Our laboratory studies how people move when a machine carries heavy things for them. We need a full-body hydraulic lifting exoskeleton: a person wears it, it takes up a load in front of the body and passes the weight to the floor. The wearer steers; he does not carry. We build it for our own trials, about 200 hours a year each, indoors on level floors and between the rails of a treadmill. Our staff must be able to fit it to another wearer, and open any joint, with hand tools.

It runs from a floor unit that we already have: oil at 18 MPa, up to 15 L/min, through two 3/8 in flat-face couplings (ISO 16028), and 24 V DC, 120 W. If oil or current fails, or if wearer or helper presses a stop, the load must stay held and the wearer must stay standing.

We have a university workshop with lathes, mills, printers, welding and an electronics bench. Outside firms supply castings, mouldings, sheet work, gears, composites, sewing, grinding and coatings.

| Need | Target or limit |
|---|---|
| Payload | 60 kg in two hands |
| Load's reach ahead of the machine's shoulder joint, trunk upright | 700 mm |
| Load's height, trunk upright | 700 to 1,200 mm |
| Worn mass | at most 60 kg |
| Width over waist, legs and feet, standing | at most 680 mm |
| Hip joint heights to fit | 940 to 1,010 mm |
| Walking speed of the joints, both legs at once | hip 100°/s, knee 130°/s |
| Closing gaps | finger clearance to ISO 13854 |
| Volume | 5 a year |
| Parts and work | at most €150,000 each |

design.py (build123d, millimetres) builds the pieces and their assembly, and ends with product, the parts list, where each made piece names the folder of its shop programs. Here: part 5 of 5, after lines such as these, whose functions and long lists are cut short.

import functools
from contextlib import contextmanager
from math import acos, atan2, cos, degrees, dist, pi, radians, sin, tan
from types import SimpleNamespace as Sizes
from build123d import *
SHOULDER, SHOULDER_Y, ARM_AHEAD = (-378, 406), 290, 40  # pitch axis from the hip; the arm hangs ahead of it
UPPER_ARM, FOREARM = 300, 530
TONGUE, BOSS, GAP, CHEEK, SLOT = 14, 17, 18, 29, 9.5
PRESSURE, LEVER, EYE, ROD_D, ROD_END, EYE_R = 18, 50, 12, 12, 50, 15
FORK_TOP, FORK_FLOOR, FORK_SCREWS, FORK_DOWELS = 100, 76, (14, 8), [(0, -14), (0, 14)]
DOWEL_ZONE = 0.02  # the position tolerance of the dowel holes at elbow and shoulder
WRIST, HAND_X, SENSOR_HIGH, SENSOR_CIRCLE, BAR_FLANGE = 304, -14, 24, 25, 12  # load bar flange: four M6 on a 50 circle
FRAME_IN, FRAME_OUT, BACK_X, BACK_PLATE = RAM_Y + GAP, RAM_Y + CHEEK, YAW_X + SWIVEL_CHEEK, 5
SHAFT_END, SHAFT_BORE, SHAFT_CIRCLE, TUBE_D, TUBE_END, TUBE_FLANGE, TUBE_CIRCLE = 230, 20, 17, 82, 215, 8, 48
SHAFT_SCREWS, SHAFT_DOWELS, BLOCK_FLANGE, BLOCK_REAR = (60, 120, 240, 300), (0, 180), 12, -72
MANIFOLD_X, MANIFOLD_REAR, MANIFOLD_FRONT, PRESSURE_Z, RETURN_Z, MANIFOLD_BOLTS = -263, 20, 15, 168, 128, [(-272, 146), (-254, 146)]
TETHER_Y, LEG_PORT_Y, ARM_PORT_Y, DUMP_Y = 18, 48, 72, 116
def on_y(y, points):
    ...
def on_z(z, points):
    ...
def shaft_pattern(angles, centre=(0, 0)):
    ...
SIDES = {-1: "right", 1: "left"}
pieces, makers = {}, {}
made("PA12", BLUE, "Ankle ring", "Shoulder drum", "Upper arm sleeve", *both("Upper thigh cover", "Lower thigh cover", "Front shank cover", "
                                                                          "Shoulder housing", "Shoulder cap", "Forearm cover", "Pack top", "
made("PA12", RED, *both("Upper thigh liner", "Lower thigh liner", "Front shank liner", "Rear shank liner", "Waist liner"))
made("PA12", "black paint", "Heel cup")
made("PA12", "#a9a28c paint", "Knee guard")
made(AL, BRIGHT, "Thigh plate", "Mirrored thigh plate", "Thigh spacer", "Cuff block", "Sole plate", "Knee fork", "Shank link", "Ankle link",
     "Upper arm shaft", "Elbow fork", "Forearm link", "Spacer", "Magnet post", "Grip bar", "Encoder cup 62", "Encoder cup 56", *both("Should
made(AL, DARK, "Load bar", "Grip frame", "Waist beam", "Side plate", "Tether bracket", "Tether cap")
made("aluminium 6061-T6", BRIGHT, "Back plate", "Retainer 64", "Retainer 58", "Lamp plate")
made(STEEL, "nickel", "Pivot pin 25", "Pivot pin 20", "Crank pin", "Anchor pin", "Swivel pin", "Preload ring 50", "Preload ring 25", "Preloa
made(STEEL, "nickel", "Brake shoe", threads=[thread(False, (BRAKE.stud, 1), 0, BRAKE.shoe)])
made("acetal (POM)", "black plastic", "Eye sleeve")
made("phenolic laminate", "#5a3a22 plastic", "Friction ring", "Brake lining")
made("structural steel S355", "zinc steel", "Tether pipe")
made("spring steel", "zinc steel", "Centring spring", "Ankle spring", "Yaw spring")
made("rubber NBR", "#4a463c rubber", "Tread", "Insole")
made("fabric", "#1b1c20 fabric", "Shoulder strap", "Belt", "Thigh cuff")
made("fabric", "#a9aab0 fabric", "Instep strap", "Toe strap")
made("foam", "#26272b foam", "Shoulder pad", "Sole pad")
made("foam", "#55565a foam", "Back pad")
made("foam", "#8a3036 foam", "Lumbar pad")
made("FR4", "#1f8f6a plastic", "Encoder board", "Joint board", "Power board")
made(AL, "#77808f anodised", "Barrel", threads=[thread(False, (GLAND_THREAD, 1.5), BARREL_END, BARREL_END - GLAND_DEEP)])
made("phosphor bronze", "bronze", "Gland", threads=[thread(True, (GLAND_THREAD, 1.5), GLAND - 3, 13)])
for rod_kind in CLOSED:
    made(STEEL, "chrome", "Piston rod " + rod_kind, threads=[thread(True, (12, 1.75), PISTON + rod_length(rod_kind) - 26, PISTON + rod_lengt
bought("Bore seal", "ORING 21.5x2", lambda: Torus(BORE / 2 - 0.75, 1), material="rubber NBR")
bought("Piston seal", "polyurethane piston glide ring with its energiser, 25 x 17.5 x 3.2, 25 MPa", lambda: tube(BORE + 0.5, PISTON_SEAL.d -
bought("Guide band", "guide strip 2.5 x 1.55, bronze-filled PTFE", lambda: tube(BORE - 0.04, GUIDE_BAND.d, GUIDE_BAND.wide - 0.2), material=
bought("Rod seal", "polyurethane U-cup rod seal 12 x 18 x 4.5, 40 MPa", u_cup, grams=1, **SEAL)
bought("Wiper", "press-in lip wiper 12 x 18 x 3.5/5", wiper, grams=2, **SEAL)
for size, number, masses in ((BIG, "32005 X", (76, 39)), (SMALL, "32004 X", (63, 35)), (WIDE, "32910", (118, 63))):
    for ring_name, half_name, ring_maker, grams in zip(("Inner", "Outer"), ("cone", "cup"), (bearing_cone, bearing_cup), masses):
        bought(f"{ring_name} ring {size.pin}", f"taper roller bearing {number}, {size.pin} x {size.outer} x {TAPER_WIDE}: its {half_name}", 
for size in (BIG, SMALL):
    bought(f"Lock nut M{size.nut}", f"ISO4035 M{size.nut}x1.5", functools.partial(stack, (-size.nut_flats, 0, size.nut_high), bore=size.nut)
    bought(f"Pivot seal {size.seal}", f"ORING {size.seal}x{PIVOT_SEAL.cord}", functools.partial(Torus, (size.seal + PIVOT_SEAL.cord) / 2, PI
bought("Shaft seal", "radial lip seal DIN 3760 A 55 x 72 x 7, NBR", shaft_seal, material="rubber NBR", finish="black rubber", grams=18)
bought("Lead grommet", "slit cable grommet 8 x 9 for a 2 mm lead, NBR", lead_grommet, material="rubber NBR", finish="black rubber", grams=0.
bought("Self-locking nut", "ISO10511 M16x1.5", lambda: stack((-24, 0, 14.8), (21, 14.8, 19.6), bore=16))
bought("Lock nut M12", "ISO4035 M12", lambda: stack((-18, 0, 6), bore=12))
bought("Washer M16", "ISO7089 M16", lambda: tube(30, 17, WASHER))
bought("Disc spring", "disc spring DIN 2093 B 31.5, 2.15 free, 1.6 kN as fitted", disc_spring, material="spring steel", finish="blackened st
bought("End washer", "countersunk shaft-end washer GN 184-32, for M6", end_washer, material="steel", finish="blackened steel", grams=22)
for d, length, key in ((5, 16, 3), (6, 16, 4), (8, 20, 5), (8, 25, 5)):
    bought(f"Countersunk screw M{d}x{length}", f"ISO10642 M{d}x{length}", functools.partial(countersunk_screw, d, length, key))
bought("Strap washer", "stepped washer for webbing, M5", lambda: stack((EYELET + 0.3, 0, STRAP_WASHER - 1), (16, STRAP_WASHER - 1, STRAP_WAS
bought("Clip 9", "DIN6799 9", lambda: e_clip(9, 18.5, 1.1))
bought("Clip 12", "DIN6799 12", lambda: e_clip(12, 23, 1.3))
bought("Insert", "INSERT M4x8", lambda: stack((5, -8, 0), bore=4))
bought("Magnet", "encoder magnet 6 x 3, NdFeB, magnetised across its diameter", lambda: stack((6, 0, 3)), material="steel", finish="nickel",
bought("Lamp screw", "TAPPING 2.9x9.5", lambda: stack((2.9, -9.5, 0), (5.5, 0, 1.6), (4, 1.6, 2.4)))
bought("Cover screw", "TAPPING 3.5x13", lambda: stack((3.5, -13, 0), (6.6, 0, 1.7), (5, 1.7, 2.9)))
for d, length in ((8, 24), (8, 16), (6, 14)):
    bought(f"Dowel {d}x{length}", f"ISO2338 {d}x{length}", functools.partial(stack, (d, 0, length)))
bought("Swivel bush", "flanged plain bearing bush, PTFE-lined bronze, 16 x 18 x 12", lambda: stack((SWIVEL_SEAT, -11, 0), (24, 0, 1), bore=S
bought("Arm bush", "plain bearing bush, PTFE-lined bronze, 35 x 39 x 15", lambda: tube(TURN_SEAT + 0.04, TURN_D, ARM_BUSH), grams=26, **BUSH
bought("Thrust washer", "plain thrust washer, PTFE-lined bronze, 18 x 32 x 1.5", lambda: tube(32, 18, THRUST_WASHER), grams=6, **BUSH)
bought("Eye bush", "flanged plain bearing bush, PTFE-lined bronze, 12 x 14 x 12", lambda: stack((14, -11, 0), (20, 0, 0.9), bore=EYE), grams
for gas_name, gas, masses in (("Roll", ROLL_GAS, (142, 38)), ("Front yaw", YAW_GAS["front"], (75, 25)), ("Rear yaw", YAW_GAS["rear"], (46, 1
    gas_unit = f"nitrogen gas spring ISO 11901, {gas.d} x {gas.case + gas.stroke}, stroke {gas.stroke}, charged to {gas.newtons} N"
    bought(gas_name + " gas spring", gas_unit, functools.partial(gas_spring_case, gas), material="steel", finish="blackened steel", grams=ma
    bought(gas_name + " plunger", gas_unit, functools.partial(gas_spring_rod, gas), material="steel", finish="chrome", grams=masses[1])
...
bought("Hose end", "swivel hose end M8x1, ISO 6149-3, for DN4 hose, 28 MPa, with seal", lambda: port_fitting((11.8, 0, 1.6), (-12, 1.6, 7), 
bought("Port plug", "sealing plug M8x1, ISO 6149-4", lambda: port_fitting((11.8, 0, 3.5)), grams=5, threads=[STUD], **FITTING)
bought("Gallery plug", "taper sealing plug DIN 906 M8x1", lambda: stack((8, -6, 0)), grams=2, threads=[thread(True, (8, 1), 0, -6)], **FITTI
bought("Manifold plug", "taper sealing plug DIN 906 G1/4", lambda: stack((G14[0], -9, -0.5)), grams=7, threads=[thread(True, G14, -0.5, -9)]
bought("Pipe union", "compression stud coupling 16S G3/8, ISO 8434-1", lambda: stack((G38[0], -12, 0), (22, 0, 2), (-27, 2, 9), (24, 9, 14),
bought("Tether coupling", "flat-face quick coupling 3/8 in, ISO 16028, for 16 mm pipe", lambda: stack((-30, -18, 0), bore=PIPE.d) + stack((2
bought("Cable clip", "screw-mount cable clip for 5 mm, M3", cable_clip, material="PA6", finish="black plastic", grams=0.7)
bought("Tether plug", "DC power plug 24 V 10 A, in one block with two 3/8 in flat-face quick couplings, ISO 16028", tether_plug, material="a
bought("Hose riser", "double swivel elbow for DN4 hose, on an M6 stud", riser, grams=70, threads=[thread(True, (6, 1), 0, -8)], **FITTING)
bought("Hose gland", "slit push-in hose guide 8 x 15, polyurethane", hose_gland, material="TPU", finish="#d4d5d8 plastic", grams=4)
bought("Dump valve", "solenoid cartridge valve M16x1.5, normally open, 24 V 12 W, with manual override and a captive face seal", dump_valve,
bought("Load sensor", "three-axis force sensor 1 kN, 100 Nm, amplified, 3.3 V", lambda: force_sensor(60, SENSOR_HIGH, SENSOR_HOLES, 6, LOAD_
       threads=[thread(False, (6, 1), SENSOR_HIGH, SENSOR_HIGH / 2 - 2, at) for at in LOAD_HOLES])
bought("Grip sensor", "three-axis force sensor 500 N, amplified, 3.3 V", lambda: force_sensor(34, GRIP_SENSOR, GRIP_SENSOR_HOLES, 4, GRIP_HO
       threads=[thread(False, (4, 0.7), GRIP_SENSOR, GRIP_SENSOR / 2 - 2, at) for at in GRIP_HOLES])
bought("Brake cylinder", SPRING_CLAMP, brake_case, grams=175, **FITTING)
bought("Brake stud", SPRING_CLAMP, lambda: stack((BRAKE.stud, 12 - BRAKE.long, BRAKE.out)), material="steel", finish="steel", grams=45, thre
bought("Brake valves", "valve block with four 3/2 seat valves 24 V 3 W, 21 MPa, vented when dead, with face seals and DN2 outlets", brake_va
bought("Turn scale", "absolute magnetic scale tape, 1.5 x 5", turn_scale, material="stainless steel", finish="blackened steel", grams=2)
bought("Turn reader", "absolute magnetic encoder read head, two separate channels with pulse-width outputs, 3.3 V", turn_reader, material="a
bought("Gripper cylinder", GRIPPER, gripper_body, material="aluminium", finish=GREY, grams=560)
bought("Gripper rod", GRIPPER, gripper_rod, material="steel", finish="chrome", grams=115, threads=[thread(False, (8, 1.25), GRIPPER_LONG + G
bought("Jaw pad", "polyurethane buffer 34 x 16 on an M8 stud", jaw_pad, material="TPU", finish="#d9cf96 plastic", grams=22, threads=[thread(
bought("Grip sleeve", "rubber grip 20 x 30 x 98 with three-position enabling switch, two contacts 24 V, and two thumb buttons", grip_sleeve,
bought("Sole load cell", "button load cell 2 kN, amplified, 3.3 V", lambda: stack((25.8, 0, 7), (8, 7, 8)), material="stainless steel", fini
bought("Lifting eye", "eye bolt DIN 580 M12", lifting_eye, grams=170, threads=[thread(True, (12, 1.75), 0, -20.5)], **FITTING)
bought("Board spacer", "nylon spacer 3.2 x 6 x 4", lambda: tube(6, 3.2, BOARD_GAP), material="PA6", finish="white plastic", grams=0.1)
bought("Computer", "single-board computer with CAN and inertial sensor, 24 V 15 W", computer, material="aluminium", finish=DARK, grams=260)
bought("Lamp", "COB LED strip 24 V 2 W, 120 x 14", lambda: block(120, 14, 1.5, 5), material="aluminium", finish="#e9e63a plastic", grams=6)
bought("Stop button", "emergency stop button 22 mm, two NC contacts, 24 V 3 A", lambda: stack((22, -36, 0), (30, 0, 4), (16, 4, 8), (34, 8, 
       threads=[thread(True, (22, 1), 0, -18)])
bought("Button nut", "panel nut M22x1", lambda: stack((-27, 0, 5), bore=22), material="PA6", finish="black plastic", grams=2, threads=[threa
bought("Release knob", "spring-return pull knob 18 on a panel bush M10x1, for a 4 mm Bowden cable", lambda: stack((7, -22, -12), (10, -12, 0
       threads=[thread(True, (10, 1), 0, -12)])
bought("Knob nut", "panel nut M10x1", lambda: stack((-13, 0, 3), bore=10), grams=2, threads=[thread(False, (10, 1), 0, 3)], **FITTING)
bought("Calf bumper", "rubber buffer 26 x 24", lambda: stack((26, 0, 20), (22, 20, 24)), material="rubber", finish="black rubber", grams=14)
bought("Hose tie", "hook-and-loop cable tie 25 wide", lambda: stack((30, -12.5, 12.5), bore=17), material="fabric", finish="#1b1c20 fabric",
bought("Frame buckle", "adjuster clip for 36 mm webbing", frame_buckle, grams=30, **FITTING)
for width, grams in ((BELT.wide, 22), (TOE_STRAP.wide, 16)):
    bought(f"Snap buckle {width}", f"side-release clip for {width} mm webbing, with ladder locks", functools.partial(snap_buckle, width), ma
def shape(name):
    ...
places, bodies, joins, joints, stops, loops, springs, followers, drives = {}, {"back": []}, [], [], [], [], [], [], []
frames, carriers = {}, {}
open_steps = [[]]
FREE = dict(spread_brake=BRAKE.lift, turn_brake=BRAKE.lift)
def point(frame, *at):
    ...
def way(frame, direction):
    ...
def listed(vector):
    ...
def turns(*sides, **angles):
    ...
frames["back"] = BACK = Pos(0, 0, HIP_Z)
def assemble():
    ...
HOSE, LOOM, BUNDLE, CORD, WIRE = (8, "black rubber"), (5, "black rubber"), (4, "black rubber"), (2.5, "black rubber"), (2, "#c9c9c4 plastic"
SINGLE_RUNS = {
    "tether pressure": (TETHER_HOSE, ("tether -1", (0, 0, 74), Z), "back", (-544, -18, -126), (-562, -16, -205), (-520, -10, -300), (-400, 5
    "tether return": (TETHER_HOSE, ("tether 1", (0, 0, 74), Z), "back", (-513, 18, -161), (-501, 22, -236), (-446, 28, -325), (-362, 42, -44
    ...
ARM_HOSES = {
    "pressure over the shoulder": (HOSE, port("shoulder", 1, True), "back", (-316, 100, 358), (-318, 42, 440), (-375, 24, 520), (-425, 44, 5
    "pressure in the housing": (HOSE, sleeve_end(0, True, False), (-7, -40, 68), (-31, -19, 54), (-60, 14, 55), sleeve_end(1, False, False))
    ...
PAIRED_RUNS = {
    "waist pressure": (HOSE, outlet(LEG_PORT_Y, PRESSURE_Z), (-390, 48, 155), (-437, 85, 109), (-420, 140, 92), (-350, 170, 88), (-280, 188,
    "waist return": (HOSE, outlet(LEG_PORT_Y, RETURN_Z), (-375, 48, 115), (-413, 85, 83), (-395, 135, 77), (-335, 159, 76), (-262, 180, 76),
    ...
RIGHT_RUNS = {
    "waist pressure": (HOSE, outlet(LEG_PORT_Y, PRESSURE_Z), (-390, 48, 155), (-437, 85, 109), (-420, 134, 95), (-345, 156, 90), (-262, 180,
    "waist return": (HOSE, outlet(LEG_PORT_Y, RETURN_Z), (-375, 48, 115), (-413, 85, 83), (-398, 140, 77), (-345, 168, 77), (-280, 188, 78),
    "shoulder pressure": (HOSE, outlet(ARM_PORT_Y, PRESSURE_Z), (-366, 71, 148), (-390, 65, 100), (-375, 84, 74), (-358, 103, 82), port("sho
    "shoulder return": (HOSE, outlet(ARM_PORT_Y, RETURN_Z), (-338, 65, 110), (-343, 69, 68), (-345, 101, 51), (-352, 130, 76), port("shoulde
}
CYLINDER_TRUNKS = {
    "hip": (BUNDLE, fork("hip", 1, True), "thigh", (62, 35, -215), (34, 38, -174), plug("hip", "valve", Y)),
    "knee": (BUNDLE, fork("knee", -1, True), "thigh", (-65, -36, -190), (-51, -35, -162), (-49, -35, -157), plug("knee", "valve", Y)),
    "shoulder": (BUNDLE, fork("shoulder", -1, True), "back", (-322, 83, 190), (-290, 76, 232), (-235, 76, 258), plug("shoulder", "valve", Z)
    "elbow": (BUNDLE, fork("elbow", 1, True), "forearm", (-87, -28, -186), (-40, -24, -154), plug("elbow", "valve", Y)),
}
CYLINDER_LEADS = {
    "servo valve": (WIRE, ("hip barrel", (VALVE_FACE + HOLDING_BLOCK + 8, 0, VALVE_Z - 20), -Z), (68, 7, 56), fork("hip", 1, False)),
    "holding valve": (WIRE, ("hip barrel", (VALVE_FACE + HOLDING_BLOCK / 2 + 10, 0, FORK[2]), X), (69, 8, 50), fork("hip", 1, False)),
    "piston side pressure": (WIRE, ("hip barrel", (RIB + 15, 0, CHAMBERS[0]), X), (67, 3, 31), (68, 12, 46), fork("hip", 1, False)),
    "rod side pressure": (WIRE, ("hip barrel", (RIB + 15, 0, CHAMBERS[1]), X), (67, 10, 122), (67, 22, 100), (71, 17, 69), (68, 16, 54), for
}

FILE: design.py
def stations(s, start, *between):
    """Body, place and heading all along a run. Runs are given for the left side; the right is its mirror image."""
    *between, end = between
    link, spots = start[0], [start]
    for item in between:
        if isinstance(item, str):
            link = item
        else:
            spots.append(item if isinstance(item[0], str) else (link, item, None))
            link = spots[-1][0]
    spots.append((*end[:2], -end[2]))
    links = [link if link in frames else "left " + link for link, _, _ in spots]
    points = [point(frames[link], *spot[1]) for link, spot in zip(links, spots)]
    through = []
    for k, (link, at, (_, _, heading)) in enumerate(zip(links, points, spots)):
        heading = sum((chord / chord.length ** 2 for chord in (at - points[k - 1], points[k + 1] - at)), Vector()) if heading is None else way(frames[link], heading)
        through.append([carriers.get(link, link).replace("left", SIDES[s]), *[listed((v.X, s * v.Y, v.Z)) for v in (at, heading.normalized())]])
    return through


def wiring():
    def cable(kind, through):
        return {"d": kind[0], "finish": kind[1], "through": through}

    cables = [cable(kind, stations(1, *run)) for kind, *run in SINGLE_RUNS.values()]
    for s in SIDES:
        cables += [cable(kind, stations(s, *run)) for kind, *run in (PAIRED_RUNS if s > 0 else PAIRED_RUNS | RIGHT_RUNS).values()]
        for line in ("pressure", "return"):
            cables.append(cable(HOSE, [at for name, (_, *run) in ARM_HOSES.items() if line in name for at in stations(s, *run)]))
        for _, start, *trunk in CYLINDER_TRUNKS.values():
            barrel, hand = start[0], 1 if start[1][1] > 0 else -1
            for _, (_, at, heading), *points, _ in CYLINDER_LEADS.values():
                branch = stations(s, (barrel, at, heading), *[(x, hand * y, z) for x, y, z in points], (*start[:2], -start[2]))
                cables.append(cable(WIRE, branch + stations(s, start, *trunk)[1:]))
    return cables


def copies(name):
    return [frame * shape(name) for frame in places[name]]


def dowel_holes(on, spot, pair, *faces):
    """A pair of holes in each face, which is given by its height and the way into the piece. The first face, at `spot`, and its pair are the datums."""
    bores = [listed(at) for height, way in faces for at in on(height + 4 * way, pair)]
    return {"datums": [listed(*on(faces[0][0], [spot])), *bores[:2]], "features": [{"at": at, "size": "H7", "position": DOWEL_ZONE} for at in bores]}


def tolerances():
    """A plate is screwed to its mate, both are reamed in one pass, and they stay a set. The shafts and what they drive are reamed apart and gauged."""
    bands = {"together": [["Index plate", "Shoulder yoke"], ["Side plate", "Waist beam"]],
             "Elbow fork": dowel_holes(on_z, (FORK_SCREWS[0], 0), FORK_DOWELS, (FORK_TOP, -1)),
             "Upper arm shaft": dowel_holes(on_z, (FORK_SCREWS[0], 0), FORK_DOWELS, (FORK_TOP - UPPER_ARM, 1)),
             "Shoulder shaft": dowel_holes(on_z, (0, SHAFT_CIRCLE), shaft_pattern(SHAFT_DOWELS), (0, 1), (SHAFT_END - FRAME_IN, -1))}
    for s, block in ((1, "Shoulder block"), (-1, "Mirrored shoulder block")):
        bands["Shoulder crank " + SIDES[s]] = dowel_holes(on_y, (0, SHAFT_CIRCLE), shaft_pattern(SHAFT_DOWELS), (s * GAP, -s))
        bands[block] = dowel_holes(on_y, (-ARM_AHEAD, SHAFT_CIRCLE), shaft_pattern(SHAFT_DOWELS, (-ARM_AHEAD, 0)), (s * (SHAFT_END - SHOULDER_Y), s))
    return bands


def show():
    stand, swing = dict(hip=0, knee=0, ankle=0, hip_roll=0, hip_yaw=0), dict(hip=40, knee=55, ankle=10, hip_roll=4, hip_yaw=4)
    crouch, ahead, behind = (stand | dict(hip=h, knee=k, ankle=k - h) for h, k in ((30, 44), (10, -10), (-16, -12)))
    rest = dict(shoulder=0, elbow=0, spread=0, arm_turn=0, spread_brake=0, turn_brake=0, gripper=0)
    take, lift, carry = (rest | dict(shoulder=s, elbow=e, gripper=8) for s, e in ((-4, -26), (24, 6), (-14, 28)))
    reach = take | dict(gripper=-10)
    beats = [(stand, stand, rest | FREE, 0.2), (crouch, crouch, reach | FREE | dict(spread=10, arm_turn=14, gripper=-25), 1.2), (crouch, crouch, reach | FREE, 0.5), (crouch, crouch, take, 0.6), (stand, stand, lift, 1.4),
             (swing, stand, carry, 0.8), (ahead, behind, carry, 0.6), (stand, swing, carry, 0.7), (stand, stand, rest, 0.8)]
    return [{"move": turns("right", **right) | turns("left", **left) | turns(**arms), "seconds": seconds} for right, left, arms, seconds in beats]


if __name__ == "__main__":
    assemble()
    assembly = Compound(children=[
        *copies("Waist beam"),  # Waist beam
        *copies("Dowel 8x16"),  # Dowel 8x16
        *copies("Side plate"),  # Side plate
        *copies("Bearing tube"),  # Bearing tube
        *copies("Cap screw M6x16"),  # Cap screw M6x16
        *copies("Outer ring 50"),  # Outer ring 50
        *copies("Inner ring 50"),  # Inner ring 50
        *copies("Preload ring 50"),  # Preload ring 50
        *copies("Shaft seal"),  # Shaft seal
        *copies("Shoulder shaft"),  # Shoulder shaft
        *copies("Dowel 8x24"),  # Dowel 8x24
        *copies("Shoulder crank right"),  # Shoulder crank right
        *copies("Cap screw M8x35"),  # Cap screw M8x35
        *copies("Magnet post"),  # Magnet post
        *copies("Magnet"),  # Magnet
        *copies("Spacer"),  # Spacer
        *copies("Cap screw M8x25"),  # Cap screw M8x25
        *copies("Inner plate"),  # Inner plate
        *copies("Board spacer"),  # Board spacer
        *copies("Encoder board"),  # Encoder board
        *copies("Cap screw M2.5x10"),  # Cap screw M2.5x10
        *copies("Barrel"),  # Barrel
        *copies("Eye bush"),  # Eye bush
        *copies("Piston rod long"),  # Piston rod long
        *copies("Piston seal"),  # Piston seal
        *copies("Guide band"),  # Guide band
        *copies("Gland"),  # Gland
        *copies("Bore seal"),  # Bore seal
        *copies("Rod seal"),  # Rod seal
        *copies("Wiper"),  # Wiper
        *copies("Lock nut M12"),  # Lock nut M12
        *copies("Rod end"),  # Rod end
        *copies("Gallery plug"),  # Gallery plug
        *copies("Hose end"),  # Hose end
        *copies("Pressure sensor"),  # Pressure sensor
        *copies("Holding valve"),  # Holding valve
        *copies("Servo valve"),  # Servo valve
        *copies("Cap screw M4x40"),  # Cap screw M4x40
        *copies("Anchor pin"),  # Anchor pin
        *copies("Clip 9"),  # Clip 9
        *copies("Crank pin"),  # Crank pin
        *copies("Manifold"),  # Manifold
        *copies("Brake valves"),  # Brake valves
        *copies("Cap screw M6x30"),  # Cap screw M6x30
        *copies("Manifold plug"),  # Manifold plug
        *copies("Shoulder beam"),  # Shoulder beam
        *copies("Cap screw M6x20"),  # Cap screw M6x20
        *copies("Dump valve"),  # Dump valve
        *copies("Shoulder crank left"),  # Shoulder crank left
        *copies("Lifting eye"),  # Lifting eye
        *copies("Back plate"),  # Back plate
        *copies("Power board"),  # Power board
        *copies("Cap screw M3x10"),  # Cap screw M3x10
        *copies("Joint board"),  # Joint board
        *copies("Cable clip"),  # Cable clip
        *copies("Button screw M3x6"),  # Button screw M3x6
        *copies("Computer"),  # Computer
        *copies("Cap screw M3x6"),  # Cap screw M3x6
        *copies("Button screw M6x16"),  # Button screw M6x16
        *copies("Tether bracket"),  # Tether bracket
        *copies("Pipe union"),  # Pipe union
        *copies("Tether pipe"),  # Tether pipe
        *copies("Tether coupling"),  # Tether coupling
        *copies("Tether cap"),  # Tether cap
        *copies("Cap screw M6x25"),  # Cap screw M6x25
        *copies("Rest button"),  # Rest button
        *copies("Roll gas spring"),  # Roll gas spring
        *copies("Roll plunger"),  # Roll plunger

        *copies("Mirrored hip block"),  # Mirrored hip block
        *copies("Swivel bush"),  # Swivel bush
        *copies("Front yaw gas spring"),  # Front yaw gas spring
        *copies("Front yaw plunger"),  # Front yaw plunger
        *copies("Rear yaw gas spring"),  # Rear yaw gas spring
        *copies("Rear yaw plunger"),  # Rear yaw plunger
        *copies("Swivel pin"),  # Swivel pin
        *copies("Clip 12"),  # Clip 12
        *copies("Hip arm"),  # Hip arm
        *copies("Hose riser"),  # Hose riser
        *copies("Thigh plate"),  # Thigh plate
        *copies("Thigh spacer"),  # Thigh spacer
        *copies("Stop bumper"),  # Stop bumper
        *copies("Knee fork"),  # Knee fork
        *copies("Preload ring 25"),  # Preload ring 25
        *copies("Pivot seal 38"),  # Pivot seal 38
        *copies("Outer ring 25"),  # Outer ring 25
        *copies("Mirrored thigh plate"),  # Mirrored thigh plate
        *copies("Countersunk screw M8x20"),  # Countersunk screw M8x20
        *copies("Inner ring 25"),  # Inner ring 25
        *copies("Pivot pin 25"),  # Pivot pin 25
        *copies("Lock nut M20"),  # Lock nut M20
        *copies("Retainer 64"),  # Retainer 64
        *copies("Cap screw M3x12"),  # Cap screw M3x12
        *copies("Encoder cup 62"),  # Encoder cup 62
        *copies("Lead grommet"),  # Lead grommet
        *copies("Cap screw M3x35"),  # Cap screw M3x35
        *copies("Cap screw M2.5x6"),  # Cap screw M2.5x6
        *copies("Ankle link"),  # Ankle link
        *copies("Shank link"),  # Shank link
        *copies("Countersunk screw M8x25"),  # Countersunk screw M8x25
        *copies("Port plug"),  # Port plug
        *copies("Ankle gimbal"),  # Ankle gimbal
        *copies("Preload ring 20"),  # Preload ring 20
        *copies("Pivot seal 33"),  # Pivot seal 33
        *copies("Outer ring 20"),  # Outer ring 20
        *copies("Centring spring"),  # Centring spring
        *copies("Yaw block"),  # Yaw block
        *copies("Dowel 6x14"),  # Dowel 6x14
        *copies("Ankle spring"),  # Ankle spring
        *copies("Inner ring 20"),  # Inner ring 20
        *copies("Pivot pin 20"),  # Pivot pin 20
        *copies("Lock nut M16"),  # Lock nut M16
        *copies("Retainer 58"),  # Retainer 58
        *copies("Encoder cup 56"),  # Encoder cup 56
        *copies("Ankle ring"),  # Ankle ring
        *copies("Foot plate right"),  # Foot plate right
        *copies("Snap buckle 50"),  # Snap buckle 50
        *copies("Instep strap"),  # Instep strap
        *copies("Snap buckle 38"),  # Snap buckle 38
        *copies("Toe strap"),  # Toe strap
        *copies("Tread"),  # Tread
        *copies("Sole load cell"),  # Sole load cell
        *copies("Sole pad"),  # Sole pad
        *copies("Sole plate"),  # Sole plate
        *copies("Insole"),  # Insole
        *copies("Heel cup"),  # Heel cup
        *copies("Button screw M4x10"),  # Button screw M4x10
        *copies("Heel tray right"),  # Heel tray right
        *copies("Yaw spring"),  # Yaw spring
        *copies("End washer"),  # End washer
        *copies("Countersunk screw M6x16"),  # Countersunk screw M6x16
        *copies("Hip block"),  # Hip block
        *copies("Foot plate left"),  # Foot plate left
        *copies("Heel tray left"),  # Heel tray left
        *copies("Pack top right"),  # Pack top right
        *copies("Cap screw M4x12"),  # Cap screw M4x12
        *copies("Pack middle right"),  # Pack middle right
        *copies("Stop button"),  # Stop button
        *copies("Button nut"),  # Button nut
        *copies("Pack bottom right"),  # Pack bottom right
        *copies("Pack collar right"),  # Pack collar right
        *copies("Pack flank right"),  # Pack flank right
        *copies("Release knob"),  # Release knob
        *copies("Knob nut"),  # Knob nut
        *copies("Lamp plate"),  # Lamp plate
        *copies("Lamp screw"),  # Lamp screw
        *copies("Lamp"),  # Lamp
        *copies("Pack top left"),  # Pack top left
        *copies("Pack middle left"),  # Pack middle left
        *copies("Pack bottom left"),  # Pack bottom left
        *copies("Pack collar left"),  # Pack collar left
        *copies("Pack flank left"),  # Pack flank left
        *copies("Waist tail right"),  # Waist tail right
        *copies("Insert"),  # Insert
        *copies("Cap screw M4x35"),  # Cap screw M4x35
        *copies("Waist cover right"),  # Waist cover right
        *copies("Waist liner right"),  # Waist liner right
        *copies("Upper thigh cover right"),  # Upper thigh cover right
        *copies("Upper thigh liner right"),  # Upper thigh liner right
        *copies("Cap screw M4x70"),  # Cap screw M4x70
        *copies("Lower thigh cover right"),  # Lower thigh cover right
        *copies("Lower thigh liner right"),  # Lower thigh liner right
        *copies("Cover screw"),  # Cover screw
        *copies("Front shank cover right"),  # Front shank cover right
        *copies("Front shank liner right"),  # Front shank liner right
        *copies("Rear shank cover right"),  # Rear shank cover right
        *copies("Rear shank liner right"),  # Rear shank liner right
        *copies("Calf bumper"),  # Calf bumper
        *copies("Knee guard"),  # Knee guard
        *copies("Knee cap right"),  # Knee cap right
        *copies("Cuff block"),  # Cuff block
        *copies("Thigh cuff"),  # Thigh cuff
        *copies("Strap washer"),  # Strap washer
        *copies("Button screw M5x35"),  # Button screw M5x35
        *copies("Shoulder drum"),  # Shoulder drum
        *copies("Mirrored shoulder block"),  # Mirrored shoulder block
        *copies("Shoulder yoke"),  # Shoulder yoke
        *copies("Arm bush"),  # Arm bush
        *copies("Index plate"),  # Index plate
        *copies("Countersunk screw M5x16"),  # Countersunk screw M5x16
        *copies("Turn scale"),  # Turn scale
        *copies("Upper arm shaft"),  # Upper arm shaft
        *copies("Friction ring"),  # Friction ring
        *copies("Brake lining"),  # Brake lining
        *copies("Thrust washer"),  # Thrust washer
        *copies("Washer M16"),  # Washer M16
        *copies("Disc spring"),  # Disc spring
        *copies("Self-locking nut"),  # Self-locking nut
        *copies("Brake shoe"),  # Brake shoe
        *copies("Brake cylinder"),  # Brake cylinder
        *copies("Brake stud"),  # Brake stud
        *copies("Turn reader"),  # Turn reader
        *copies("Upper arm sleeve"),  # Upper arm sleeve
        *copies("Cap screw M4x10"),  # Cap screw M4x10
        *copies("Elbow fork"),  # Elbow fork
        *copies("Cap screw M6x35"),  # Cap screw M6x35
        *copies("Forearm link"),  # Forearm link
        *copies("Piston rod short"),  # Piston rod short
        *copies("Eye sleeve"),  # Eye sleeve
        *copies("Load sensor"),  # Load sensor
        *copies("Load bar"),  # Load bar
        *copies("Gripper cylinder"),  # Gripper cylinder
        *copies("Gripper rod"),  # Gripper rod
        *copies("Jaw pad"),  # Jaw pad
        *copies("Grip sensor"),  # Grip sensor
        *copies("Cap screw M4x16"),  # Cap screw M4x16
        *copies("Forearm cover right"),  # Forearm cover right
        *copies("Grip frame"),  # Grip frame
        *copies("Grip bar"),  # Grip bar
        *copies("Grip sleeve"),  # Grip sleeve
        *copies("Button screw M6x20"),  # Button screw M6x20
        *copies("Shoulder cap right"),  # Shoulder cap right
        *copies("Shoulder housing right"),  # Shoulder housing right
        *copies("Hose gland"),  # Hose gland
        *copies("Waist tail left"),  # Waist tail left
        *copies("Waist cover left"),  # Waist cover left
        *copies("Waist liner left"),  # Waist liner left
        *copies("Upper thigh cover left"),  # Upper thigh cover left
        *copies("Upper thigh liner left"),  # Upper thigh liner left
        *copies("Lower thigh cover left"),  # Lower thigh cover left
        *copies("Lower thigh liner left"),  # Lower thigh liner left
        *copies("Front shank cover left"),  # Front shank cover left
        *copies("Front shank liner left"),  # Front shank liner left
        *copies("Rear shank cover left"),  # Rear shank cover left
        *copies("Rear shank liner left"),  # Rear shank liner left
        *copies("Knee cap left"),  # Knee cap left
        *copies("Shoulder block"),  # Shoulder block
        *copies("Forearm cover left"),  # Forearm cover left
        *copies("Shoulder cap left"),  # Shoulder cap left
        *copies("Shoulder housing left"),  # Shoulder housing left
        *copies("Back pad"),  # Back pad
        *copies("Lumbar pad"),  # Lumbar pad
        *copies("Frame buckle"),  # Frame buckle
        *copies("Shoulder strap"),  # Shoulder strap
        *copies("Shoulder pad"),  # Shoulder pad
        *copies("Belt"),  # Belt
        *copies("Button screw M5x8"),  # Button screw M5x8
        *copies("Tether plug"),  # Tether plug
        *copies("Hose tie"),  # Hose tie
    ])
    product = {
        "name": "Full-body hydraulic lifting exoskeleton",
        "yearly": 5,
        "pieces": pieces, "bodies": bodies, "joins": joins, "joints": joints, "stops": stops, "loops": loops, "springs": springs, "followers": followers, "drives": drives, "order": open_steps[0],
        # Rails. 24 V, 5 A: floor unit, "tether cable", "supply", 6.3 A fuse on the power board. It feeds the computer (0.6 A), both lamps (0.2 A) and ten joint boards (0.2 A).
        # 24 V legs, 4 A: two force-guided 6 A relays in series, both read back. It feeds the legs' valves, the dump valves (0.5 A each, "dump valve") and the arms' relays.
        # Each coil runs by wire through its own contact of both stop buttons ("stop button", "hip stop button"); the computer's enable line lets one in, and its watchdog the other.
        # After a stop a capacitor holds each coil for 0.8 s, in which the swinging foot is landed; then the legs lock and the pressure is dumped. The grips do not act on the legs.
        # 24 V arms, 2 A: two more such relays, without delay. Each coil runs through both stop buttons and both grips ("grip switch"); the computer lets one in, and the zone monitor the other.
        # 3.3 V, 0.1 A: a step-down converter on each joint board and on the power board. The looms carry 24 V, their limb's switched rail, ground and CAN; the arms' also four zone wires.
        # Each servo valve (40 mA) has a DRV8870 bridge, each holding valve (0.2 A) a MOSFET and each pressure sensor an ADC input, on the joint board of its axis: CYLINDER_LEADS and CYLINDER_TRUNKS.
        # Each encoder has a timer input on the nearest joint board: the "encoder" runs. The six sole cells have ADC inputs on the ankle's board: "sole cell".
        # The elbow's board also has a MOSFET for each coil of the gripper valve (0.2 A), both force sensors (six ADC inputs) and the grip buttons; the shoulder's has one for each brake valve (0.13 A): the runs of those names.
        # A grip let go or clenched, a stop button or a lost supply shuts the arms' holding valves and vents all four brakes. The jaws stay shut on their check valves, and open only on both thumb buttons.
        # The brakes open only while that hand is empty; while both jaws hold one load, one spread brake stays open, so that the load can set the width.
        # The computer keeps grip and bar 150 clear of the wearer's chest and head. The zone monitor reads the second channel of all eight arm encoders, and cuts the arms at 100, twice their stopping distance.
        # The knobs on the pack's flanks let the shoulders down ("shoulder release"); every other holding valve has its knob in reach.
        # Oil: the floor unit has pump, filter and the 18 MPa relief valve. From the manifold, supply and return run through each barrel to the next.
        "cables": wiring(),
        "tools": [{"on": f"Load bar-{k}", "at": listed(point(frames[side + " forearm"], HAND_X, 0, 50 - FOREARM)), "payload_kg": 30} for k, side in enumerate(SIDES.values(), 1)],
        "balances": True,  # the wearer balances it; empty, it hangs by its lifting eye
        "show": show(),
        "tolerances": tolerances(),
        "spec": {"grams": 60000,
                 "volts": 24, "watts": 120,
                 "loads": [{"in": "Barrel-1", "bar": 10 * PRESSURE}, {"on": "Load bar-1", "newtons": 300, "way": [0, 0, -1]}],
                 "flows": [{"of": "oil", "bar": 10 * PRESSURE, "bore": 5, "in": listed(point(BACK, MANIFOLD_X - 6, -TETHER_Y, PRESSURE_Z)), "out": listed(point(BACK, MANIFOLD_X - 6, -LEG_PORT_Y, PRESSURE_Z))}]},
    }
